Riders of light electric dirt bikes often fall on the right-hand side, and a rigid front brake lever then bends or snaps. They need a replacement folding brake lever for two fingers. It must give way upward when struck from below, and the rider must be able to push it back by hand. Hands differ, so the rider also sets the blade's distance from the grip, wearing gloves and without tools. That setting must survive vibration and must not alter the piston's free play or the brake switch's timing.

The lever fits the bike's own hydraulic master cylinder and turns on its bolt. The cylinder's spring returns it. It lives in rain, mud and washing water.

This is a premium accessory: cost matters less than feel and strength. The maker is a small machine shop with few hands. It can pay for one pair of dedicated dies, and otherwise buys only small cutting tools.

| Need | Target or limit |
|---|---|
| Yearly volume | 2,000 |
| Cylinder's bolt and ears | 8 mm bolt, ears 12 mm apart |
| Piston's push on the lever | about 20 mm from the bolt's axis |
| Rest stop | 28 mm from the bolt's axis |
| Brake switch | beside the stop, 20 mm below the lever's middle plane |
| Middle of the two fingers | about 100 mm from the bolt's axis |
| Full braking | 200 N at the fingers |
| Panic pull | 300 N, no permanent set |
| Life | 100,000 pulls at 100 N |
| Reach adjustment | 15 mm or more at the tip, at least 6 held settings |
| Upward fold | 70° or more |
| Force at the tip to fold it | 5 to 20 N |
| Overall length | 175 mm at most |
| Mass | 100 g at most |

---

## What the hand and the piston ask

At the nominal reach setting the fingers pull 100.6 mm from the cylinder's bolt, and the lobe's centre lies 20.9 mm from it. Full braking therefore puts at least 200 × 100.6 / 20.9 ≈ 960 N on the piston. A panic pull makes that about 1,440 N.

Three motions have to live together: braking about the bolt, reach adjustment, and folding. Braking must load the other two without moving them.

## Three bodies in a chain

Reach needs an axis parallel to the bolt. Upward folding needs an axis running front to back. Two axes square to each other call for a piece between them, so the chain is adapter, knuckle, blade.

| Choice | Options, at the brief's limits | Outcome |
|---|---|---|
| Where to set reach | At the piston: 15 mm at the tip, 125 mm from the bolt, moves the lobe 15 × 20.9 / 125 = 2.5 mm | Loses: it upsets free play and switch timing |
| | At a second pivot, outboard of the adapter | Chosen: the adapter stays put |
| How to hold reach | Six-step cam: five steps of 3 mm at the tip, with the brake thrust on a narrow step | Loses: coarse |
| | M5 screw with six clicks a turn | Chosen: about 0.55 mm at the tip per click |
| Fold axis | Parallel to the bolt | Loses: folds forward only, not for a blow from below |
| | Front to back | Chosen: a pull in the middle plane has no moment about it; must still tilt to withstand an upward one |
| Blade | Milled from a block of about 47 × 55 × 11 mm | Loses: most becomes swarf, and the curved faces need long surface milling |
| | Drop forged, then milled where it fits | Chosen: the best use of the one pair of dies |

## Reach without touching the piston

The pull acts 48.3 mm from the reach pivot and the stem's axis lies 18.5 mm from it. The stem carries 200 × 48.3 / 18.5 ≈ 520 N, or 780 N in a panic pull. Its domed nose sits in an oval cup in the knuckle's lug, because a dome on a flat would press on a far smaller spot.

The nose has a radius of 7.85 mm and the cup 8 mm. By Hertz's formulas they touch in a panic pull on an ellipse with half-axes of about 2.5 and 0.2 mm, which sees at most 1.5 × 780 / (π × 2.5 × 0.2) ≈ 750 MPa. The cup's 7075-T6 starts to yield at about 1.6 × 503 ≈ 800 MPa. Radii of 4.4 and 4.5 mm would give about 1,130 MPa, and the cup would bed in. The stem is 17-4PH stainless, aged to yield at about 1,170 MPa; soft 303 yields at about 240 MPa, and its nose would flatten from 1.6 × 240 ≈ 380 MPa.

The 750 MPa holds for a nose at the cup's mid-height. A nose 0.05 mm higher or lower, which the knuckle's float allows, bears 0.05 × 8 / 0.15 ≈ 2.7 mm off the middle, at the cup's rim. The load pushes the knuckle back toward the middle, but friction may stop it short, and the cup may then still bed in near its rim.

The knob moves 1.4 mm inward before it meets the adapter's face. Outward it has 2.91 mm before a finger on the adapter's tongue stops the knuckle at 9° forward. Together that is 4.31 mm, or 13.3° of swing. With the tip 76 mm from the pivot, reach is 76 × 0.233 = 17.7 mm. The M5 × 0.8 thread keeps at least 4.5 mm in the adapter, less its end chamfer.

A 2.5 mm ball in the stem clicks into six grooves in the adapter's bore, 0.13 mm of travel apart. A return spring of about 12.5 N, 8.4 mm from the pivot, lays the knuckle back on the nose: 12.5 × 8.4 = 105 Nmm.

## A pivot that is tight and still free

A bolt clamping the knuckle's fork directly on the tongue would either pinch it or have to stay loose. So a bronze bush 5.15 mm long passes through the 5 mm tongue, inside a 5.2 mm fork. The nut, at 3 Nm, pulls with about 3 / (0.2 × 0.005) = 3,000 N and clamps the cheeks on the bush. The tongue keeps 0.15 mm of float.

## A blade that folds for the ground but not for a level pull

The blade's 5.25 mm tongue and a 0.8 mm steel shim share a 6.2 mm slot, which leaves 0.15 mm of play. The hinge screw's shoulder seats inside the rear cheek and its head stays 0.15 mm off its floor, so tightening cannot pinch the fork.

The tongue's root takes the pull 31 mm away. At 300 N that is 9,300 Nmm on 11 × 5.25² / 6 = 50.5 mm³, or about 185 MPa before the corner's concentration. 7075-T6 yields at 503 MPa. The root has a 1 mm radius, and so has the root of the knuckle's rear cheek, which braking stretches.

A 4 mm ball sits in a vee in the tongue's end under a 37 N spring (19.9 N/mm × 1.85 mm). It bears on one 40° flank, so it also holds the blade against its stop. Without friction the tip needs 37 × tan 40° × 7.55 / 34 ≈ 7 N to release. With greased friction I estimate 11 to 14 N.

A level hole for this ball and spring would run into the return spring's hole. It therefore slants 22° down and ends in a small keel under the knuckle.

## What a small shop can make 2,000 times

Steel is 2.8 times as dense as aluminium, and the three bodies are most of the mass, so steel would break the 100 g limit. Black anodising protects them.

| Piece | Material | Process | What it asks of the shape |
|---|---|---|---|
| Adapter | 7075-T6 | Milled from plate, stem bore broached, anodised | Cutter-sized corners; blind grooves, so the bore is drilled and reamed again to clear the chips |
| Knuckle | 7075-T6 | Milled from flat bar, anodised | Rounded slot ends; an angle plate for the slanted hole; a cup that suits a 16 mm ball-nosed cutter |
| Blade | 7075-T6 | Drop forged, heat treated, root and recesses milled, anodised | Middle parting plane, 4° draft, round edges |
| Knob | 6061-T6 | Turned, fluted, clear anodised | Flutes for a stock cutter |
| Stem | 17-4PH stainless | Turned, knurled, cross drilled, then hardened by ageing | 2 mm thread relief |
| Pivot bolt, hinge screw | 303 stainless | Turned | Room for chips under the sockets |
| Bush | Phosphor bronze | Turned, faced to length | Length held between tongue and fork |
| Shim | 304 strip | Laser cut | Flat outline; no die |
| Three springs | 301 spring wire | Coiled | Closed ends, guided in holes |

Bought parts are the 4 mm and 2.5 mm balls in 420 stainless, an ISO 7089 M5 washer and an ISO 7040 M5 lock nut.

## Getting the sprung balls in

1. Slip the bush into the adapter's tongue.
2. Press the knob on the stem and load the index spring and ball. Push the stem in until the ball is in the countersunk mouth, then screw it home.
3. Load the fold spring and ball into the knuckle and add the shim. Press the blade home in a fixture, then fit the hinge screw with threadlocker at 0.6 Nm.
4. Hold the return spring in with a feeler blade, slide the knuckle over the tongue, and fit the pivot bolt, washer and nut at 3 Nm.
5. Pull each finished lever once, level, with 300 N at the fingers, on a fixture with an 8 mm bolt and a block in the piston's place. This beds in the hinge bores.

Grease goes on the detents, stem, cup, bush, hinge and shim.

## Verdicts and weak spots

| Target | Verdict |
|---|---|
| 2,000 a year, one pair of dies | Met in tooling: only the blade uses dies. Cost and the shop's hours per lever are still to be worked out |
| Bolt and ears | Met: 8 H7 bore, 11.8 mm boss |
| Piston, stop and switch positions | Met: piston's line at 20.4 mm with the lever at rest, pad at 28 mm, post reaching 23.5 mm down |
| Finger place | Met: 99 to 105 mm over the reach range |
| Free play and switch timing | Met: the adapter does not move with reach |
| Full braking, 200 N | Missed when the pull aims upward, because the blade can lift; a level pull is to be tested |
| 300 N, no permanent set | Missed at the hinge bores' edges, which bed in. Each lever takes that set in the shop, but nothing shows yet that a later pull adds none. With the nose at its mid-height the cup sees an estimated 750 MPa, below the 800 MPa at which it would bed in; near its rim it may still bed in. I estimate about 400 MPa at the worst sections, below yield |
| 100,000 pulls | To be tested, with the rear cheek's root watched |
| Reach | Met: 17.7 mm, at least 15 asked; 32 clicks, at least 6 asked |
| Setting held under vibration, turned in gloves; blade pushed back by hand | To be tested |
| Fold | Met: 77°, at least 70° asked |
| Folding force | To be tested: 11 to 14 N estimated |
| Length | Met: about 160 mm with the blade farthest out, 175 mm allowed |
| Mass | Met by estimate: 84 g of the 100 g allowed, to be weighed |
| Rain, mud and washing | To be tested: the adjuster is greased, not sealed |

I accept these trade-offs:

- Leverage starts at only about 5. The cylinder and the hand fix both arms, so the brake asks for a firm pull.
- The fold ball will mark its track on the anodising.
- The keel leaves thin walls at the end of the fold spring's hole.
- Milling the adapter in one piece with its post wastes plate, but saves a joint.

I don't accept these three, which must be settled before release:

- A pull aimed upward can lift the blade out of its seat and cost the rider the front brake; the detent alone holds about 234 Nmm, or 234 / 28.5 ≈ 8 N at the fingers, which a 200 N pull reaches at 2.4° above level. Friction in the loaded fork adds to that, by how much I haven't worked out. The fold axis must tilt until the pull itself presses the blade on its stop, which makes it harder to fold while braking and has to be tried with upward pulls. The angle of the tilt has still to be worked out, and with it the fork, stop, detent and blade root that follow the axis.
- The cup may bed in near its rim under 300 N. The nose's radius, the cup's depth and the knuckle's float must be matched anew, to keep the contact off the rim.
- The hinge bores bed in under 300 N. A thicker shim must cut the tongue's 0.15 mm of play until the cheeks take the pull before the bores' edges do; its thickness isn't calculated yet. The pull in the shop takes up that set in each lever, but further pulls on trial levers have to show that none is added.

The model below doesn't have the tilted axis, the rematched nose and cup or the thicker shim yet.

design.py (build123d, millimetres) builds the pieces and their assembly, and ends with product, the parts list, where each made piece names the folder of its shop programs. Its other words: bodies: what moves as one, the first standing still; joins: how the copies of a body hold; joints: a tree, each at 0 in the pose drawn; holds_by: the pair that keeps a setting, or hand, or load; stops: copies that meet at the end of a range; followers: pushed along until they touch; springs: their two ends; order: each copy with the way it comes from, and how far; show: about six seconds of the product at work; stands: false if it is held, hung or bolted down; mounted: what a wall, door or bench holds; part_of: the larger machine; yearly: how many are made in a year; spec: the ratings, loads, sizes and flows of such a product.

FILE: design.py
"""Folding, reach-adjustable brake lever for a light electric dirt bike (right hand)."""
from math import acos, asin, cos, degrees, hypot, radians, sin, tan

from build123d import *


# To brake, the whole lever turns about the master cylinder's own bolt in the mounting bore, and the lobe pushes the piston.
# The knuckle's pivot bolt stands at the origin, z = 0 is the lever's middle plane, and the fingers pull toward +y.
# Outlines are lists of corners (x, y, radius). The adapter's own x runs along the stem.
ADAPTER_ANGLE = 56

# Adapter
BODY_T, BODY_EDGE, ARM_T, TONGUE_T = 11, 0.4, 7, 5
MOUNT, MOUNT_D = (51.2, 23.2), 8  # H7, for the master cylinder's 8 mm pivot bolt
BOSS_D, BOSS_T = 16.8, 11.8  # between cylinder ears 12 apart
LOBE, LOBE_D = (43.6, 42.7), 8.8
SEAT_X, POST_Z, POCKET_DEPTH, BLEND_R = 7, -23.5, 1.5, 3.5
BODY_END = [(SEAT_X, 23, 0.6), (SEAT_X, 9.5, BLEND_R), (5.8, 6.5, 0.6), (8.4, 3.2, 6), (10, -3.2, 0.6)]
FRONT_CORNERS = [(40, 0.4, 6), (55.5, 13.1, BLEND_R)]
TAIL = [(82, 21.6, 0.8), (82.4, 24.2, 0.8), (75.8, 25.6, 1), (73.8, 24.4, BLEND_R), (56, 28.8, 0)]
BOSS_WEB = [(59, 22, 0), (48, 30, 0)]
NECK = [(45.3, 28, 0), (45.3, 42, 0), (41, 44, 0)]
REAR_CORNERS = [(31.2, 34.2, 6), (17.5, 23.9, 6)]
POST = [(74.8, 21.3, 1), (80, 18.8, 0), (85, 20, 0), (85, 28, 0), (76.6, 28, 0)]
POCKET = [(9.7, 6, 8), (11.3, -0.3, 2.8), (39.8, 3.7, 4), (54, 16.5, 0),
          (50.5, 25.4, 0), (40.3, 29.2, 3), (30.9, 30.9, 2.8), (10.7, 14.5, 2.8)]
EYE_R, FRONT_Y, FRONT_KNEE_X, FINGER_X = 8, -9.7, -9.4, -9.2
HUB_R, NOTCH_R, SWING_OUT = 5.75, 2.5, 9  # the finger lies flat on the knuckle after this forward swing
TONGUE_ROOT = [(6.4, 8, 0), (5.5, HUB_R, 1.6), (0, HUB_R, 0), (0, -4.4, 0), (20, -2, 0)]
BUSH_D, BUSH_L, BUSH_EDGE = 7, 5.15, 0.1  # clamped between the knuckle's cheeks; the tongue turns on it
PIVOT_HOLE = 5.1  # in the cheeks and the bush

# Reach adjuster, along the adapter's x
STEM_Y, NOSE_X, NOSE_D, DOME_L = 18.5, -6, 8.5, 1.25  # a dome of radius 7.85
KNOB_L, KNOB_D, KNOB_CONE, KNOB_EDGE = 5.6, 17, 1.2, 0.4
KNOB_BORE, KNOB_GRIP, KNURL_L = 7, 0.04, 5.3
LOBES, FLUTE_R, FLUTE_DEPTH, KNOB_TURN = 6, 2.2, 2.1, -18
JOURNAL_D, JOURNAL_END, STEM_THREAD, STEM_PITCH, STEM_END = 6, 17, 5, 0.8, 26.5
BORE_END, TAP_END, DRILL_END, MOUTH_D = 19, 29.5, 32, 7.5  # the countersunk mouth leads the index ball in
INDEX_HEX, GROOVE_END = 5.9, 17  # a broached hexagon whose corners are the six index grooves
INDEX_X, INDEX_BALL, INDEX_HOLE, INDEX_FLOOR = 14.5, 2.5, 2.6, -2
INDEX_BALL_R = (INDEX_HEX - INDEX_BALL) / 2 / cos(radians(30))

# Knuckle
KNUCKLE_T, KNUCKLE_EDGE, FORK_W = 11, 0.6, 5.2
HINGE_X, SLOT_END_X, SLOT_FRONT_Y, SLOT_REAR_Y = -22, -15.5, -6.6, -0.4
SLOT_MIDDLE_Y = (SLOT_FRONT_Y + SLOT_REAR_Y) / 2
CHEEK_FILLET = 1  # the rear cheek's root, which braking stretches; the front one is square, for the shim
BACK, BACK_ANGLE, LUG_W, BEVEL_ANGLE = (-6.8, 4.7), 14, 5.6, 22
RECESS_X, RECESS_R = -11.7, 1.6
SPOT_DEPTH, SPOT_PLAY = 1.2, 0.4  # spot faces for the pivot bolt's head and its washer
CUP_Y, CUP_R, CUP_L, CUP_DEPTH = 18.55, 8, 1, 0.5  # oval cup in the lug, which hugs the stem's dome
WEB_X, WEB_Y, WEB_CORNER, WEB_ANGLE = -6, -4.5, 2, 35  # its cut corner clears the finger's root
HINGE_D, HINGE_SEAT_Y = 5, 1.8  # the hinge screw's shoulder seats inside the rear cheek
EXIT_D, EXIT_Y = 6, 6.3  # spot face where its thread leaves the lug
RETURN_X, RETURN_HOLE, RETURN_FLOOR_Y = -8.4, 3.2, 2.8

# Fold detent: its hole points down from the hinge axis and ends in a keel under the knuckle
DETENT_Y, DETENT_ANGLE, DETENT_BALL, DETENT_HOLE, DETENT_FLOOR = -2.55, 22, 4, 4.2, 17
DETENT_SINK, FLANK_ANGLE, SEAT_R = 0.65, 40, 1.6  # vee seat in the blade
SEAT_SHIFT = 0.2  # the ball bears on one flank only, and so holds the blade against its stop
KEEL_X, KEEL_L, KEEL_W, KEEL_H, KEEL_R = -10.8, 11.2, 6, 3.5, 1
RAMP_Z, RAMP_R = -2.7, 2.5  # from here down the end of the fork is square to the hole, and guides the ball
RAMP_WAY = Vector(0, 0, -1).rotate(Axis.Y, DETENT_ANGLE)

# Blade, from the hinge axis
SHIM_T, SHIM_PLAY, SIDE_PLAY = 0.8, 0.3, 0.15
SHIM = [(-5.4, 5.4, 5.3), (6.2, 5.4, 1.5), (6.2, -0.6, 3), (4.2, -5.4, 0.5), (-5.4, -5.4, 5.3)]
ROOT_R, SHOULDER_R, LIP_ANGLE = 6.2, 5.6, 14
FRONT_SHOULDER_X, TONGUE_FILLET = -6.2, 1  # the tongue's root is rounded on the side that braking stretches
TONGUE_EDGE = 0.6  # chamfer at the tongue's end, clear of the rear cheek's fillet
TONGUE_FRONT_Y, TONGUE_REAR_Y = SLOT_FRONT_Y + SHIM_T + SIDE_PLAY / 2, SLOT_REAR_Y - SIDE_PLAY / 2
BACK_R, TIP_R, DRAFT = 1, 0.7, 4
ROOT = [(-9.9, 1.1, 1.2), (-4.4, -9.6, 1.2), (7.5, -7, 1.5), (7.5, 0.8, 1.5), (-3.6, 0.8, 3), (-6.3, 3, 2)]
ARM_BACK = [  # x, y, half height
    (-8.9, 1.6, 5.3), (-13.9, -0.7, 5.1), (-18.8, -4.1, 5.1), (-23.2, -8.5, 5.1), (-28.9, -16, 5.1), (-34, -24, 5.1),
    (-38.4, -32.3, 5), (-40.5, -38.7, 4.9), (-39.3, -45, 4.7), (-35.6, -51.6, 4.4)]
ARM_FACE = [  # x, y, width of the rounding toward the top
    (-3.9, -8.7, 3), (-10.4, -8.4, 3), (-15.3, -9.9, 3.6), (-19.6, -13, 3.8), (-24.5, -19.5, 3.8), (-29.2, -27.2, 3.8),
    (-33.3, -35, 3.6), (-35.1, -39.8, 3.2), (-34.8, -44.4, 2.6), (-32.2, -50, 1.8)]
PAD, PAD_ANGLE, PAD_BOW = (-28.5, -26), 59, 250  # middle of the finger pad, its direction and its radius
DIMPLE_L, DIMPLE_W, DIMPLE_CORNER, DIMPLE_DEPTH = 3.4, 2.7, 0.8, 0.6
DIMPLE_ROWS = {15: (-9, -4.2, 4.2, 9), 0: (0, 13.4), -15: (-9, -4.2, 4.2, 9)}  # slope of the row: places along the pad
PAD_CROWN = 10  # radius across the finger face

# Screws; six-lobe sockets to ISO 10664 as (across the lobes, across the core, depth, countersunk mouth)
T25, T8 = (4.5, 3.25, 1.8, 5.8), (2.4, 1.7, 1.2, 2.8)
PIVOT_HEAD, HINGE_HEAD = (9.4, 3.4, 0.8), (6, 1.2, 0.3)  # across, high, edge radius
COUNTERBORE_D, COUNTERBORE_DEPTH = 6.4, 1.35  # deeper than the hinge screw's head, which can't pinch the fork
RELIEF, RUN_OUT = 2.5, 0.6  # in pitches: the thread relief, and how far the thread's groove runs on into it
LEAD_IN, RUN_PLAY, CHIP_ROOM = 0.3, 0.03, 0.3
HINGE_THREAD, HINGE_PITCH = 3, 0.5
PIVOT_SHANK = (5, 7.5, 5, 0.8, 17)  # across, plain length, thread, pitch, whole length
HINGE_SHANK = (HINGE_D, HINGE_SEAT_Y - FRONT_Y - HINGE_HEAD[1], HINGE_THREAD, HINGE_PITCH, 15)
WASHER_BORE, WASHER_D, WASHER_T = 5.3, 10, 1  # ISO 7089 M5
NUT_AF, NUT_HEX, NUT_D, NUT_H = 8, 4.7, 7.5, 6.2  # ISO 7040 M5

# Springs: wire, outside, active coils, free length, fitted length
BALL_R = ROOT_R + DETENT_BALL / 2 - DETENT_SINK
RETURN_SEAT_Y = WEB_Y / cos(radians(SWING_OUT)) + (RETURN_X + RETURN_HOLE / 2) * tan(radians(SWING_OUT))
FOLD_NEST, INDEX_NEST = 1.6, 1  # from a ball's centre to the end of the spring in which it nests
FOLD_SPRING = (0.8, 4, 5.5, 9.7, DETENT_FLOOR - BALL_R - FOLD_NEST)
INDEX_SPRING = (0.45, 2.4, 3, 3.6, INDEX_BALL_R - INDEX_NEST - INDEX_FLOOR)
RETURN_SPRING = (0.5, 3, 10, 12, RETURN_FLOOR_Y - RETURN_SEAT_Y)

ON_ADAPTER = Rot(0, 0, ADAPTER_ANGLE)
FRONT = Plane.XZ.offset(-FRONT_Y)
BEVEL = Plane(Pos(*BACK, KNUCKLE_T / 2) * Rot(0, 0, BACK_ANGLE) * Pos(0, -KNUCKLE_EDGE) * Rot(-BEVEL_ANGLE, 0, 0))
CUP = ON_ADAPTER * Pos(NOSE_X + CUP_R, CUP_Y) * Rot(0, 0, 90)
UP, DOWN = (Align.CENTER, Align.CENTER, Align.MIN), (Align.CENTER, Align.CENTER, Align.MAX)


def polar(radius, angle, centre=(0, 0)):
    return Vector(centre) + Vector(radius, 0).rotate(Axis.Z, angle)


def rounded(corners):
    with BuildSketch(mode=Mode.PRIVATE) as sketch:
        with BuildLine():
            FilletPolyline([c[:2] for c in corners], radius=[c[2] for c in corners], close=True)
        make_face()
    face = sketch.face()
    return face if face.normal_at().Z > 0 else -face


def blend(sketch, radius, *corners):
    for corner in corners:
        fillet(sketch.vertices().sort_by_distance(Vector(corner))[0], radius)


def eye_tangent():
    """Where the slanted front of the knuckle and of the tongue runs into the eye."""
    knee = hypot(FRONT_KNEE_X, FRONT_Y)
    return polar(EYE_R, 180 + degrees(asin(-FRONT_Y / knee) + acos(EYE_R / knee)))


def drill_point(diameter, angle=140):
    return diameter / 2 / tan(radians(angle / 2))


def drilled(diameter, depth):
    """The room that a drill leaves below z = 0, with its point."""
    with BuildPart(mode=Mode.PRIVATE) as hole:
        Cylinder(diameter / 2, depth, align=DOWN)
        with Locations((0, 0, -depth)):
            Cone(0, diameter / 2, drill_point(diameter), align=DOWN)
    return hole.part


def tongue_outline():
    """The eye that turns in the knuckle, with the finger that seats the return spring and stops the swing."""
    notch = polar(HUB_R + NOTCH_R, 180 + SWING_OUT - degrees(asin((WEB_Y + NOTCH_R) / (HUB_R + NOTCH_R))))
    heel = polar(NOTCH_R, SWING_OUT - 90, notch)
    tip = Axis(heel, polar(1, SWING_OUT)).intersect(Plane((FINGER_X, FRONT_Y), z_dir=polar(1, SWING_OUT)))
    hub, flank, root = notch.normalized() * HUB_R, polar(HUB_R, ADAPTER_ANGLE + 90), polar(EYE_R, ADAPTER_ANGLE)
    with BuildSketch(mode=Mode.PRIVATE) as eye:
        with BuildLine():
            Polyline(eye_tangent(), (FINGER_X, FRONT_Y), tip, heel)
            RadiusArc(heel, hub, -NOTCH_R)
            RadiusArc(hub, flank, HUB_R)
            Line(flank, root)
            RadiusArc(root, eye_tangent(), EYE_R)
        make_face()
        blend(eye, 1, (FINGER_X, FRONT_Y))
        blend(eye, 0.5, tip)
    with BuildSketch(mode=Mode.PRIVATE) as sketch:
        add(rounded(TONGUE_ROOT))
        add(eye.sketch, rotation=-ADAPTER_ANGLE)
        blend(sketch, BLEND_R, polar(EYE_R, -27))
    return sketch.face()


def arms_outline():
    """The body with the piston lobe and the tail."""
    with BuildSketch(mode=Mode.PRIVATE) as sketch:
        add(rounded(BODY_END + FRONT_CORNERS + TAIL + NECK + REAR_CORNERS))
        with Locations(MOUNT):
            Circle(BOSS_D / 2 + BODY_EDGE)
        with Locations(LOBE):
            Circle(LOBE_D / 2)
        blend(sketch, BLEND_R, polar(BOSS_D / 2, 35, MOUNT), polar(BOSS_D / 2, 130, MOUNT), polar(LOBE_D / 2, -65, LOBE))
        blend(sketch, 10, polar(LOBE_D / 2, 185, LOBE))
    return sketch.face()


def body_outline():
    (front, tail), (lobe, rear) = FRONT_CORNERS, REAR_CORNERS
    with BuildSketch(mode=Mode.PRIVATE) as sketch:
        add(rounded(BODY_END + [front, (*tail[:2], 2), *BOSS_WEB, (*lobe[:2], 2), rear]))
        with Locations(MOUNT):
            Circle(BOSS_D / 2 + BODY_EDGE)
        blend(sketch, BLEND_R, polar(BOSS_D / 2, -30, MOUNT), polar(BOSS_D / 2, 122, MOUNT))
    return sketch.face()


def pocket_outline():
    with BuildSketch(mode=Mode.PRIVATE) as sketch:
        add(rounded(POCKET))
        with Locations(MOUNT):
            Circle(BOSS_D / 2 + BODY_EDGE, mode=Mode.SUBTRACT)
        blend(sketch, 2.8, polar(BOSS_D / 2, 145, MOUNT), polar(BOSS_D / 2, -80, MOUNT))
    return sketch.face()


def post_outline():
    with BuildSketch(mode=Mode.PRIVATE) as sketch:
        add(arms_outline())
        add(rounded(POST), mode=Mode.INTERSECT)
    return sketch.face()


def make_adapter():
    with BuildPart() as adapter:
        extrude(body_outline(), BODY_T / 2, both=True)
        for side in (1, -1):
            extrude(Pos(0, 0, side * (BODY_T / 2 - POCKET_DEPTH)) * pocket_outline(), side * BODY_T, mode=Mode.SUBTRACT)
        chamfer(adapter.edges().group_by(Axis.Z)[0] + adapter.edges().group_by(Axis.Z)[-1], BODY_EDGE)
        extrude(arms_outline(), ARM_T / 2, both=True)
        extrude(tongue_outline(), TONGUE_T / 2, both=True)
        extrude(post_outline(), POST_Z)
        with Locations(*[Pos(*MOUNT, side * BODY_T / 2) * Rot(90 - 90 * side, 0, 0) for side in (1, -1)]):
            Cone(BOSS_D / 2, BOSS_D / 2 - (BOSS_T - BODY_T) / 2, (BOSS_T - BODY_T) / 2, align=UP)
        with Locations(MOUNT):
            Hole(MOUNT_D / 2)
        Hole(BUSH_D / 2)
        with Locations(Plane((SEAT_X, STEM_Y, 0), x_dir=(0, 1, 0), z_dir=(-1, 0, 0))):
            add(drilled(STEM_THREAD - STEM_PITCH, DRILL_END - SEAT_X), mode=Mode.SUBTRACT)
            Cylinder(STEM_THREAD / 2, TAP_END - SEAT_X, align=DOWN, mode=Mode.SUBTRACT)
            Cylinder(JOURNAL_D / 2, BORE_END - SEAT_X, align=DOWN, mode=Mode.SUBTRACT)
            Cone(0, MOUTH_D / 2, MOUTH_D / 2, align=DOWN, mode=Mode.SUBTRACT)
        with BuildSketch(Plane.YZ.offset(SEAT_X)):
            with Locations((STEM_Y, 0)):
                RegularPolygon(INDEX_HEX / 2, 6, major_radius=False)
        extrude(amount=GROOVE_END - SEAT_X, mode=Mode.SUBTRACT)
    return adapter.part


def knuckle_outline():
    """Plan of the knuckle: the eye, the two cheeks of the hinge, and the lug that meets the stem's nose."""
    end = HINGE_X - KNUCKLE_T / 2
    back = Axis(BACK, polar(1, BACK_ANGLE))
    lug_back = Axis(polar(LUG_W, BACK_ANGLE + 90, BACK), back.direction)
    lug_face = Plane(polar(NOSE_X + CUP_DEPTH, ADAPTER_ANGLE), z_dir=polar(1, ADAPTER_ANGLE))
    root, tip, heel = back.intersect(lug_face), lug_back.intersect(lug_face), lug_back.intersect(Plane.YZ.offset(end))
    eye = polar(EYE_R - 2, BACK_ANGLE, BACK)
    with BuildSketch(mode=Mode.PRIVATE) as sketch:
        with BuildLine():
            Polyline(eye_tangent(), (0, 0), eye, root, tip, heel, (end, FRONT_Y), (FRONT_KNEE_X, FRONT_Y), close=True)
        make_face()
        Circle(EYE_R)
        blend(sketch, BLEND_R, BACK, root)
        blend(sketch, 1.5, tip)
        blend(sketch, 15, (FRONT_KNEE_X, FRONT_Y))
    face = sketch.face()
    return face if face.normal_at().Z > 0 else -face


def keel_outline():
    return Pos(KEEL_X, DETENT_Y) * RectangleRounded(KEEL_L, KEEL_W, KEEL_R, mode=Mode.PRIVATE).face()


def web_corner():
    """The ends of the slanted face between the floor of the fork and the floor of the finger's recess."""
    return Vector(WEB_X, WEB_Y + WEB_CORNER / tan(radians(WEB_ANGLE))), Vector(WEB_X - WEB_CORNER, WEB_Y)


def rounded_slot():
    """The rear half of the fork for the blade, with a fillet all along its end and its ramp."""
    with BuildPart(mode=Mode.PRIVATE) as slot:
        with BuildSketch(Plane.YZ.offset(SLOT_END_X - CHEEK_FILLET)):
            with Locations((SLOT_FRONT_Y + CHEEK_FILLET, RAMP_Z + CHEEK_FILLET * tan(radians(DETENT_ANGLE / 2)))):
                RectangleRounded(SLOT_REAR_Y - SLOT_FRONT_Y - 2 * CHEEK_FILLET, 60, RAMP_R - CHEEK_FILLET, align=Align.MIN)
        extrude(amount=40, dir=RAMP_WAY)
        offset(amount=CHEEK_FILLET)
        split(bisect_by=Plane.XZ.offset(-SLOT_MIDDLE_Y), keep=Keep.BOTTOM)
    return slot.part

def make_knuckle():
    radius, hinge = KNUCKLE_T / 2, Axis((HINGE_X, 0, 0), (0, -1, 0))
    with BuildPart() as knuckle:
        extrude(knuckle_outline(), radius, both=True)
        chamfer(knuckle.edges().group_by(Axis.Z)[0] + knuckle.edges().group_by(Axis.Z)[-1], KNUCKLE_EDGE)
        with BuildSketch(BEVEL):
            with Locations((-14, 5)):
                Rectangle(18, 10)
        extrude(amount=5, mode=Mode.SUBTRACT)
        with BuildSketch(Plane.YZ.offset(HINGE_X)):  # front cheek, round and chamfered
            Polygon((FRONT_Y - 1, radius - KNUCKLE_EDGE - 1), (FRONT_Y + KNUCKLE_EDGE, radius), (DETENT_Y, radius),
                    (DETENT_Y, 2 * radius), (FRONT_Y - 1, 2 * radius))
        revolve(axis=hinge, revolution_arc=180, mode=Mode.SUBTRACT)
        with BuildSketch(Plane.YZ.offset(HINGE_X)):  # rear cheek: its square lower corner stops the blade
            with Locations((DETENT_Y, radius)):
                Rectangle(2 * radius, radius, align=Align.MIN)
        revolve(axis=hinge, revolution_arc=90, mode=Mode.SUBTRACT)
        with BuildSketch(Plane.XY.offset(-radius)):
            add(keel_outline())
        extrude(amount=-KEEL_H)
        with BuildSketch(Plane.YZ.offset(SLOT_END_X)):  # fork for the blade, front half
            with Locations((SLOT_FRONT_Y, RAMP_Z)):
                RectangleRounded(SLOT_REAR_Y - SLOT_FRONT_Y, 60, RAMP_R, align=Align.MIN)
            split(bisect_by=Plane.YZ.offset(SLOT_MIDDLE_Y), keep=Keep.BOTTOM)
        extrude(amount=40, dir=RAMP_WAY, mode=Mode.SUBTRACT)
        add(rounded_slot(), mode=Mode.SUBTRACT)
        with BuildSketch():  # fork for the adapter
            Polygon((10, 10), (WEB_X, 10), *web_corner(), (WEB_X, -10), (10, -10), align=None)
        extrude(amount=FORK_W / 2, both=True, mode=Mode.SUBTRACT)
        with BuildSketch(FRONT):  # recess for the tongue's finger
            with Locations((RECESS_X, 0)):
                RectangleRounded(12, FORK_W, RECESS_R, align=(Align.MIN, Align.CENTER))
        extrude(amount=FRONT_Y - WEB_Y, mode=Mode.SUBTRACT)
        Hole(PIVOT_HOLE / 2)
        for side, diameter in ((1, PIVOT_HEAD[0]), (-1, WASHER_D)):
            with Locations((0, 0, side * radius)):
                Cylinder((diameter + SPOT_PLAY) / 2, 2 * SPOT_DEPTH, mode=Mode.SUBTRACT)
        with BuildSketch(CUP) as cup:
            SlotCenterToCenter(CUP_L, 2 * CUP_R)
            split(bisect_by=Plane.XZ)
        revolve(cup.sketch, Axis.X.located(CUP), mode=Mode.SUBTRACT)
        with Locations(FRONT):
            with Locations((HINGE_X, 0)):
                CounterBoreHole(HINGE_THREAD / 2, COUNTERBORE_D / 2, COUNTERBORE_DEPTH)
                Cylinder(HINGE_D / 2, HINGE_SEAT_Y - FRONT_Y, align=DOWN, mode=Mode.SUBTRACT)
            with Locations((RETURN_X, 0)):
                Cylinder(RETURN_HOLE / 2, RETURN_FLOOR_Y - FRONT_Y, align=DOWN, mode=Mode.SUBTRACT)
        with Locations(Plane((HINGE_X, EXIT_Y, 0), z_dir=(0, 1, 0))):
            Cylinder(EXIT_D / 2, 2, align=UP, mode=Mode.SUBTRACT)
        with Locations(Pos(HINGE_X, DETENT_Y) * Rot(0, 90 + DETENT_ANGLE, 0)):
            Cylinder(DETENT_HOLE / 2, DETENT_FLOOR, align=UP, mode=Mode.SUBTRACT)
    return knuckle.part


def arm_section(back, face, lean):
    """Upper half of the blade's section: a drafted back, a narrow flat, and the rounded finger face."""
    across, height, rounding = Vector(face.X - back.X, face.Y - back.Y), back.Z, face.Z
    width, slope = across.length, height * tan(radians(DRAFT))
    with BuildSketch(mode=Mode.PRIVATE) as section:
        with BuildLine():
            FilletPolyline((0, 0), (slope, height), (width - rounding, height), radius=BACK_R)
            Bezier((width - rounding, height), (width - 0.3 * rounding, height), (width - 0.8 * slope, 0.8 * height), (width, 0))
            Line((width, 0), (0, 0))
        make_face()
    return Plane((back.X, back.Y), x_dir=across, z_dir=across.cross(Vector(0, 0, 1))) * Rot(-lean, 0, 0) * section.face()


def forged_half():
    """The blade's forging above the parting plane, with stock round the tongue."""
    back, face = Edge.make_spline([Vector(p) for p in ARM_BACK]), Edge.make_spline([Vector(p) for p in ARM_FACE])
    with BuildPart(mode=Mode.PRIVATE) as root:
        extrude(rounded(ROOT), KNUCKLE_T / 2, taper=DRAFT)
        fillet(root.edges().group_by(Axis.Z)[-1], 0.5)
    with BuildPart(mode=Mode.PRIVATE) as half:
        loft([arm_section(back @ (k / 20), face @ (k / 20), DRAFT * k / 20) for k in range(21)])
        tip = half.faces().sort_by(Axis.Y)[0]
        fillet(tip.edges().filter_by(lambda edge: edge.center().Z > 0.1), TIP_R)
        add(root.part)
    return half.part

def dimple_plane(slope):
    """The finger face along one row of grip recesses."""
    return Plane(Pos(PAD) * Rot(0, 0, PAD_ANGLE) * Pos(0, PAD_CROWN) * Rot(90 - slope, 0, 0) * Pos(0, 0, PAD_CROWN))


def dimple_floor(along):
    return along**2 / (2 * PAD_BOW) - DIMPLE_DEPTH


def dimple_outline():
    with BuildSketch(mode=Mode.PRIVATE) as sketch:
        Rectangle(DIMPLE_L, DIMPLE_W)
        chamfer(sketch.vertices(), DIMPLE_CORNER)
        fillet(sketch.vertices(), 0.8)
    return sketch.face()


def shoulder_outline():
    """Side view of the room that the rear cheek takes at the blade's root: the heel rests on the cheek's corner, the lip ends the fold."""
    knee = Vector(-SHOULDER_R, SHOULDER_R * tan(radians(LIP_ANGLE / 2)))
    corner = Vector(-KNUCKLE_T / 2, KNUCKLE_EDGE - KNUCKLE_T / 2)
    heel, lip = knee + (corner - knee) * 1.6, polar(8, 90 - LIP_ANGLE, knee)
    return rounded([(heel.X, heel.Y, 0), (10, heel.Y, 0), (10, lip.Y, 0), (lip.X, lip.Y, 0), (knee.X, knee.Y, BLEND_R)])


def seat_outline():
    """Side view of the vee in which the fold ball sits."""
    flank = radians(FLANK_ANGLE)
    apex = Vector(BALL_R - (DETENT_BALL / 2 + SEAT_SHIFT * sin(flank)) / cos(flank), -SEAT_SHIFT)
    upper, lower = (polar(6, side * (90 - FLANK_ANGLE), apex) for side in (1, -1))
    return rounded([(upper.X, upper.Y, 0), (apex.X, apex.Y, SEAT_R), (lower.X, lower.Y, 0)]).rotate(Axis.Z, -DETENT_ANGLE)


def root_outline():
    """Side view of the tongue's end, on which the fold ball rides."""
    with BuildSketch(mode=Mode.PRIVATE) as sketch:
        Circle(ROOT_R)
        Rectangle(3 * ROOT_R, KNUCKLE_T + 0.1, mode=Mode.INTERSECT)
        fillet(sketch.vertices().filter_by(lambda corner: corner.X > 0 and abs(corner.Y) > 1), 3)
    return sketch.face()


def make_blade():
    with BuildPart() as blade:
        add(forged_half())
        mirror(about=Plane.XY)
        with BuildSketch():
            with Locations((FRONT_SHOULDER_X, TONGUE_FRONT_Y)):
                RectangleRounded(20, 10, TONGUE_FILLET, align=(Align.MIN, Align.MAX))
        extrude(amount=10, both=True, mode=Mode.SUBTRACT)
        extrude(Plane.XZ.offset(-TONGUE_REAR_Y) * shoulder_outline(), 10, dir=(0, 1, 0), mode=Mode.SUBTRACT)
        with BuildSketch(Plane.XZ):  # round end of the tongue
            Rectangle(10, 16, align=(Align.MIN, Align.CENTER))
            add(root_outline(), mode=Mode.SUBTRACT)
            add(seat_outline())
            Circle(HINGE_D / 2)
        extrude(amount=10, both=True, mode=Mode.SUBTRACT)
        with BuildSketch(Plane.YZ):  # chamfer on its rear edge
            with Locations((TONGUE_REAR_Y, ROOT_R)):
                Polygon((0, -TONGUE_EDGE), (0, TONGUE_EDGE), (-2 * TONGUE_EDGE, TONGUE_EDGE))
        revolve(axis=Axis.Y, revolution_arc=180, mode=Mode.SUBTRACT)
        for slope, places in DIMPLE_ROWS.items():
            with BuildSketch(*[dimple_plane(slope).location * Pos(x, 0, dimple_floor(x)) for x in places]):
                add(dimple_outline())
            extrude(amount=2, mode=Mode.SUBTRACT)
    return blade.part


def knob_outline():
    with BuildSketch(mode=Mode.PRIVATE) as sketch:
        Circle(KNOB_D / 2)
        with PolarLocations(KNOB_D / 2 - FLUTE_DEPTH + FLUTE_R, LOBES):
            Circle(FLUTE_R, mode=Mode.SUBTRACT)
        fillet(sketch.vertices(), 0.4)
    return sketch.face()


def knob_profile():
    """Corners (r, z) of the knob's outside, from the nose's collar back."""
    rim = KNOB_D / 2
    return [(NOSE_D / 2, 0), (rim - FLUTE_DEPTH - KNOB_EDGE, KNOB_CONE), (rim - KNOB_EDGE, KNOB_CONE), (rim, KNOB_CONE + KNOB_EDGE),
            (rim, KNOB_L - KNOB_EDGE), (rim - KNOB_EDGE, KNOB_L)]


def make_knob():
    with BuildPart() as knob:
        with BuildSketch(Plane.XZ):
            Polygon((0, 0), *knob_profile(), (0, KNOB_L))
        revolve()
        extrude(knob_outline(), KNOB_L, mode=Mode.INTERSECT)
        Hole(KNOB_BORE / 2)
    return knob.part


def shank(diameter, plain, thread, pitch, end, start=0):
    """Corners (r, z) of a shank that ends in a thread with a chamfered tip; a thicker, running one has a lead-in and a relief."""
    radius, major, lead, relief = (diameter - RUN_PLAY) / 2, thread / 2, 0.7 * pitch, plain + RELIEF * pitch
    shoulder = [(radius, start), (radius, plain - LEAD_IN), (radius - LEAD_IN, plain), (major - lead, plain), (major - lead, relief), (major, relief)]
    return [*(shoulder if thread < diameter else [(major, start)]), (major, end - lead), (major - lead, end)]


def stem_shank():
    seat = (KNOB_BORE + KNOB_GRIP) / 2  # knurled
    return [(seat, 0), (seat, KNURL_L - 0.6), (seat - 0.2, KNURL_L),
            *shank(JOURNAL_D, JOURNAL_END, STEM_THREAD, STEM_PITCH, STEM_END, KNURL_L)]


def make_stem():
    with BuildPart() as stem:
        with BuildSketch(Plane.XZ):
            with BuildLine():
                dome = TangentArc((0, NOSE_X), (NOSE_D / 2, NOSE_X + DOME_L), tangent=(1, 0))
                Polyline(dome @ 1, (NOSE_D / 2, 0), *stem_shank(), (0, STEM_END), dome @ 0)
            make_face()
        revolve()
        with Locations(Plane.YZ.offset(INDEX_FLOOR).location * Pos(0, INDEX_X)):
            Cylinder(INDEX_HOLE / 2, JOURNAL_D, align=UP, mode=Mode.SUBTRACT)
    return stem.part


def six_lobe(across, core):
    flank = (0.6 * across + 0.4 * core) / 2
    with BuildSketch(mode=Mode.PRIVATE) as sketch:
        with BuildLine():
            for angle in range(0, 360, 60):
                ThreePointArc(polar(flank, angle - 11), polar(across / 2, angle), polar(flank, angle + 11))
                ThreePointArc(polar(flank, angle + 11), polar(core / 2 + 0.03, angle + 30), polar(flank, angle + 49))
        make_face()
    return sketch.face()


def make_screw(head, sizes, socket):
    """A low-head screw whose head lies below z = 0."""
    (diameter, height, edge), (across, core, depth, mouth) = head, socket
    with BuildPart() as screw:
        with BuildSketch(Plane.XZ) as section:
            Polygon((0, -height), (diameter / 2, -height), (diameter / 2, 0), *shank(*sizes), (0, sizes[-1]))
            blend(section, edge, (diameter / 2, -height))
        revolve()
        extrude(Pos(0, 0, -height) * six_lobe(across, core), depth, dir=(0, 0, 1), mode=Mode.SUBTRACT)
        with Locations(Plane((0, 0, -height), z_dir=(0, 0, -1))):
            add(drilled(core, depth + CHIP_ROOM), mode=Mode.SUBTRACT)
            Cone(0, mouth / 2, drill_point(mouth), align=DOWN, mode=Mode.SUBTRACT)
    return screw.part


def make_pivot_bolt():
    return make_screw(PIVOT_HEAD, PIVOT_SHANK, T25)


def make_hinge_screw():
    return make_screw(HINGE_HEAD, HINGE_SHANK, T8)


def shim_outline():
    """It clears the tongue's fillet all through the fold, and lies against the end of the fork so that it can't turn."""
    with BuildSketch(mode=Mode.PRIVATE) as sketch:
        add(rounded(SHIM))
        Circle((HINGE_D + SHIM_PLAY) / 2, mode=Mode.SUBTRACT)
    return sketch.face()


def make_shim():
    with BuildPart() as shim:
        extrude(shim_outline(), SHIM_T)
    return shim.part


def make_spring(wire, outside, coils, free, fitted):
    with BuildPart() as spring:
        Cylinder(outside / 2, fitted, align=UP)
        Hole(outside / 2 - wire)
    return spring.part


def make_fold_spring():
    return make_spring(*FOLD_SPRING)


def make_index_spring():
    return make_spring(*INDEX_SPRING)


def make_return_spring():
    return make_spring(*RETURN_SPRING)


def make_ball(diameter):
    with BuildPart() as ball:
        Sphere(diameter / 2)
    return ball.part


def make_bush():
    with BuildPart() as bush:
        Cylinder((BUSH_D - RUN_PLAY) / 2, BUSH_L, align=UP)
        chamfer(bush.edges().filter_by(GeomType.CIRCLE), BUSH_EDGE)
        Hole(PIVOT_HOLE / 2)
    return bush.part


def make_washer():
    with BuildPart() as washer:
        Cylinder(WASHER_D / 2, WASHER_T, align=UP)
        Hole(WASHER_BORE / 2)
    return washer.part


def make_nut():
    with BuildPart() as nut:
        with BuildSketch():
            RegularPolygon(NUT_AF / 2, 6, major_radius=False)
        extrude(amount=NUT_HEX)
        Cylinder(NUT_D / 2, NUT_H, align=UP)
        fillet(nut.edges().group_by(Axis.Z)[-1], 0.55)
        Hole(PIVOT_SHANK[2] / 2)
    return nut.part


MIDDLE = Pos(0, 0, -POST_Z)
ADAPTER = MIDDLE * ON_ADAPTER
STEM = ADAPTER * Pos(0, STEM_Y) * Rot(0, 90, 0) * Rot(0, 0, 150)
INDEX = STEM * Pos(0, 0, INDEX_X) * Rot(0, 90, 0)
HINGE = MIDDLE * Pos(HINGE_X, 0)
DETENT = HINGE * Pos(0, DETENT_Y) * Rot(0, 90 + DETENT_ANGLE, 0) * Pos(0, 0, BALL_R)
RETURN = MIDDLE * Pos(RETURN_X, RETURN_SEAT_Y) * Rot(-90, 0, 0)
UNDER = MIDDLE * Pos(0, 0, SPOT_DEPTH - KNUCKLE_T / 2) * Rot(180, 0, 0)

if __name__ == "__main__":
    assembly = Compound(children=[
        ADAPTER * make_adapter(),  # Adapter-1
        MIDDLE * Pos(0, 0, -BUSH_L / 2) * make_bush(),  # Bush-1
        STEM * make_stem(),  # Stem-1
        STEM * Rot(0, 0, KNOB_TURN) * make_knob(),  # Knob-1
        INDEX * Pos(0, 0, INDEX_FLOOR) * make_index_spring(),  # Index spring-1
        INDEX * Pos(0, 0, INDEX_BALL_R) * make_ball(INDEX_BALL),  # Index ball-1
        MIDDLE * make_knuckle(),  # Knuckle-1
        RETURN * make_return_spring(),  # Return spring-1
        MIDDLE * Pos(0, 0, KNUCKLE_T / 2 - SPOT_DEPTH) * Rot(180, 0, 0) * make_pivot_bolt(),  # Pivot bolt-1
        UNDER * make_washer(),  # Washer-1
        UNDER * Pos(0, 0, WASHER_T) * Rot(0, 0, 30) * make_nut(),  # Lock nut-1
        DETENT * make_ball(DETENT_BALL),  # Fold ball-1
        DETENT * Pos(0, 0, FOLD_NEST) * make_fold_spring(),  # Fold spring-1
        HINGE * Pos(0, SLOT_FRONT_Y + SHIM_T) * Rot(90, 0, 0) * make_shim(),  # Shim-1
        HINGE * make_blade(),  # Blade-1
        HINGE * Pos(0, FRONT_Y + HINGE_HEAD[1]) * Rot(-90, 0, 0) * make_hinge_screw(),  # Hinge screw-1
    ])

# Travel. The tongue's finger ends the forward swing and with it the knob's way out; the adapter's face ends the knob's
# way in, and the blade's lip ends the fold.
DOME_R = ((NOSE_D / 2) ** 2 + DOME_L**2) / (2 * DOME_L)
DOME_X = NOSE_X + DOME_R
STEM_OUT = DOME_X + (STEM_Y * sin(radians(SWING_OUT)) - DOME_X) / cos(radians(SWING_OUT))
STEM_IN = SEAT_X - KNOB_L
SWING_IN = degrees(asin(STEM_IN / STEM_Y))
FOLD = 91 - LIP_ANGLE
TURN = 360 / STEM_PITCH


def point(place, *local):
    return list((place * Pos(*local)).position) if local else list(place.position)


def way(place, sign=1):
    return list(Plane(place).z_dir * sign)


def thread(sizes):
    _, plain, diameter, pitch, end = sizes
    return [{"male": True, "d": diameter, "pitch": pitch, "from": [0, 0, plain], "to": [0, 0, end]}]


BLACK, STEEL = "#1c1d1f anodised aluminium", "stainless steel"
product = {
    "name": "Folding brake lever",
    "yearly": 2000,
    "pieces": {
        "Adapter": {"folder": "adapter", "material": "aluminium 7075-T6", "finish": BLACK,
                    "threads": [{"male": False, "d": STEM_THREAD, "pitch": STEM_PITCH, "from": [BORE_END, STEM_Y, 0], "to": [TAP_END, STEM_Y, 0]}]},
        "Knuckle": {"folder": "knuckle", "material": "aluminium 7075-T6", "finish": BLACK,
                    "threads": [{"male": False, "d": HINGE_THREAD, "pitch": HINGE_PITCH, "from": [HINGE_X, HINGE_SEAT_Y, 0], "to": [HINGE_X, EXIT_Y, 0]}]},
        "Blade": {"folder": "blade", "material": "aluminium 7075-T6", "finish": BLACK},
        "Knob": {"folder": "knob", "material": "aluminium 6061-T6", "finish": "#d8d9db anodised aluminium"},
        "Stem": {"folder": "stem", "material": "stainless steel 17-4PH", "finish": STEEL,
                 "threads": [{"male": True, "d": STEM_THREAD, "pitch": STEM_PITCH, "from": [0, 0, JOURNAL_END], "to": [0, 0, STEM_END]}]},
        "Pivot bolt": {"folder": "pivot_bolt", "material": "stainless steel 303", "finish": STEEL, "threads": thread(PIVOT_SHANK)},
        "Hinge screw": {"folder": "hinge_screw", "material": "stainless steel 303", "finish": STEEL, "threads": thread(HINGE_SHANK)},
        "Bush": {"folder": "bush", "material": "phosphor bronze", "finish": "bronze"},
        "Shim": {"folder": "shim", "material": "stainless steel 304", "finish": STEEL},
        "Fold spring": {"folder": "fold_spring", "material": "stainless spring steel 301", "finish": STEEL},
        "Index spring": {"folder": "index_spring", "material": "stainless spring steel 301", "finish": STEEL},
        "Return spring": {"folder": "return_spring", "material": "stainless spring steel 301", "finish": STEEL},
        "Fold ball": {"bought": "BALL 4", "material": "stainless steel 420", "finish": STEEL},
        "Index ball": {"bought": "BALL 2.5", "material": "stainless steel 420", "finish": STEEL},
        "Washer": {"bought": "ISO7089 M5"},
        "Lock nut": {"bought": "ISO7040 M5"},
    },
    "part_of": "hydraulic front brake master cylinder of a motorcycle",
    "stands": False,
    "mounted": ["Adapter-1"],
    "bodies": {
        "adapter": ["Adapter-1"],
        "knob": ["Stem-1", "Knob-1", "Index spring-1"],
        "index ball": ["Index ball-1"],
        "knuckle": ["Knuckle-1", "Bush-1", "Pivot bolt-1", "Washer-1", "Lock nut-1", "Hinge screw-1", "Shim-1", "Fold spring-1", "Return spring-1"],
        "fold ball": ["Fold ball-1"],
        "blade": ["Blade-1"],
    },
    "joins": [
        ["Knob-1", "Stem-1", "press"],  # on the knurl
        ["Hinge screw-1", "Knuckle-1", "glue"],  # removable threadlocker, on the thread only
    ],
    "joints": [
        {"name": "reach", "type": "screw", "on": "adapter", "moves": "knob", "at": point(STEM), "axis": way(STEM, -1), "pitch": STEM_PITCH,
         "range": [-STEM_IN * TURN, STEM_OUT * TURN], "holds_by": ["Index ball-1", "Adapter-1"]},
        {"name": "click", "type": "slide", "on": "knob", "moves": "index ball", "at": point(INDEX), "axis": way(INDEX),
         "range": [JOURNAL_D / 2 - INDEX_BALL / 2 - INDEX_BALL_R, 0]},
        {"name": "swing", "type": "hinge", "on": "adapter", "moves": "knuckle", "at": point(MIDDLE), "axis": [0, 0, 1],
         "range": [-SWING_IN, SWING_OUT]},
        {"name": "fold", "type": "hinge", "on": "knuckle", "moves": "blade", "at": point(HINGE), "axis": [0, 1, 0],
         "range": [0, FOLD], "holds_by": ["Fold ball-1", "Blade-1"]},
        {"name": "detent", "type": "slide", "on": "knuckle", "moves": "fold ball", "at": point(DETENT), "axis": way(DETENT),
         "range": [0, DETENT_SINK]},
    ],
    "stops": [
        {"joint": "reach", "at": -STEM_IN * TURN, "between": ["Knob-1", "Adapter-1"]},
        {"joint": "swing", "at": SWING_OUT, "between": ["Knuckle-1", "Adapter-1"]},
        {"joint": "fold", "at": 0, "between": ["Blade-1", "Knuckle-1"]},
        {"joint": "fold", "at": FOLD, "between": ["Blade-1", "Knuckle-1"]},
    ],

    "followers": [
        {"joint": "swing", "between": ["Knuckle-1", "Stem-1"], "toward": -1},
        {"joint": "click", "between": ["Index ball-1", "Adapter-1"], "toward": 1},
        {"joint": "detent", "between": ["Fold ball-1", "Blade-1"], "toward": -1},
    ],
    "springs": [
        {"copy": "Return spring-1", "from": ["adapter", point(RETURN)],
         "to": ["knuckle", point(RETURN, 0, 0, RETURN_SPRING[-1])]},
        {"copy": "Index spring-1", "from": ["knob", point(INDEX, 0, 0, INDEX_FLOOR)],
         "to": ["index ball", point(INDEX, 0, 0, INDEX_BALL_R - INDEX_NEST)]},
        {"copy": "Fold spring-1", "from": ["fold ball", point(DETENT, 0, 0, FOLD_NEST)],
         "to": ["knuckle", point(DETENT, 0, 0, DETENT_FLOOR - BALL_R)]},
    ],
    # Both detents, the stem, its cup, the bush, the hinge and the shim are put together with waterproof grease.
    "order": [
        {"put": ["Adapter-1"]},
        {"put": ["Bush-1"], "from": [0, 0, 1], "travel": 15},
        {"group": "adjuster", "steps": [
            {"put": ["Stem-1"]},
            {"put": ["Knob-1"], "from": way(STEM), "travel": 30},
            {"put": ["Index spring-1"], "from": way(INDEX), "travel": 12},
            {"put": ["Index ball-1"], "from": way(INDEX), "travel": 12}]},
        {"put": ["@adjuster"], "from": way(STEM, -1), "travel": 35},  # pushed in until the ball is in the mouth, then screwed home
        {"group": "lever", "steps": [
            {"put": ["Knuckle-1"]},
            {"put": ["Fold spring-1"], "from": way(DETENT, -1), "travel": 25},
            {"put": ["Fold ball-1"], "from": way(DETENT, -1), "travel": 20},
            {"put": ["Shim-1"], "from": [-1, 0, 0], "travel": 20},
            {"put": ["Blade-1"], "from": [-1, 0, 0], "travel": 20},  # pressed home against the ball in a fixture
            {"put": ["Hinge screw-1"], "from": [0, -1, 0], "travel": 20},  # 0.6 Nm
            {"put": ["Return spring-1"], "from": [0, -1, 0], "travel": 15}]},
        {"put": ["@lever"], "path": [[-4, 0, 0], list(polar(-25, ADAPTER_ANGLE))]},  # a feeler blade holds the return spring in
        {"put": ["Pivot bolt-1"], "from": [0, 0, 1], "travel": 25},
        {"put": ["Washer-1"], "from": [0, 0, -1], "travel": 12},
        {"put": ["Lock nut-1"], "from": [0, 0, -1], "travel": 12},  # 3 Nm, which clamps the cheeks to the bush
    ],
    "show": [
        {"move": {"reach": 1260}, "seconds": 1.5},
        {"move": {"reach": 0}, "seconds": 1.2},
        {"move": {"fold": FOLD}, "seconds": 1},
        {"move": {"fold": 0}, "seconds": 1},
    ],
    "spec": {
        "grams": 84,
        "loads": [  # full braking, at the fingers and from the piston
            {"on": "Blade-1", "newtons": 200, "way": list(polar(1, PAD_ANGLE + 90)), "at": point(HINGE, *PAD)},
            {"on": "Adapter-1", "newtons": 960, "way": [0, -1, 0], "at": point(ADAPTER, *polar(LOBE_D / 2, 90 - ADAPTER_ANGLE, LOBE))}],
    },
}
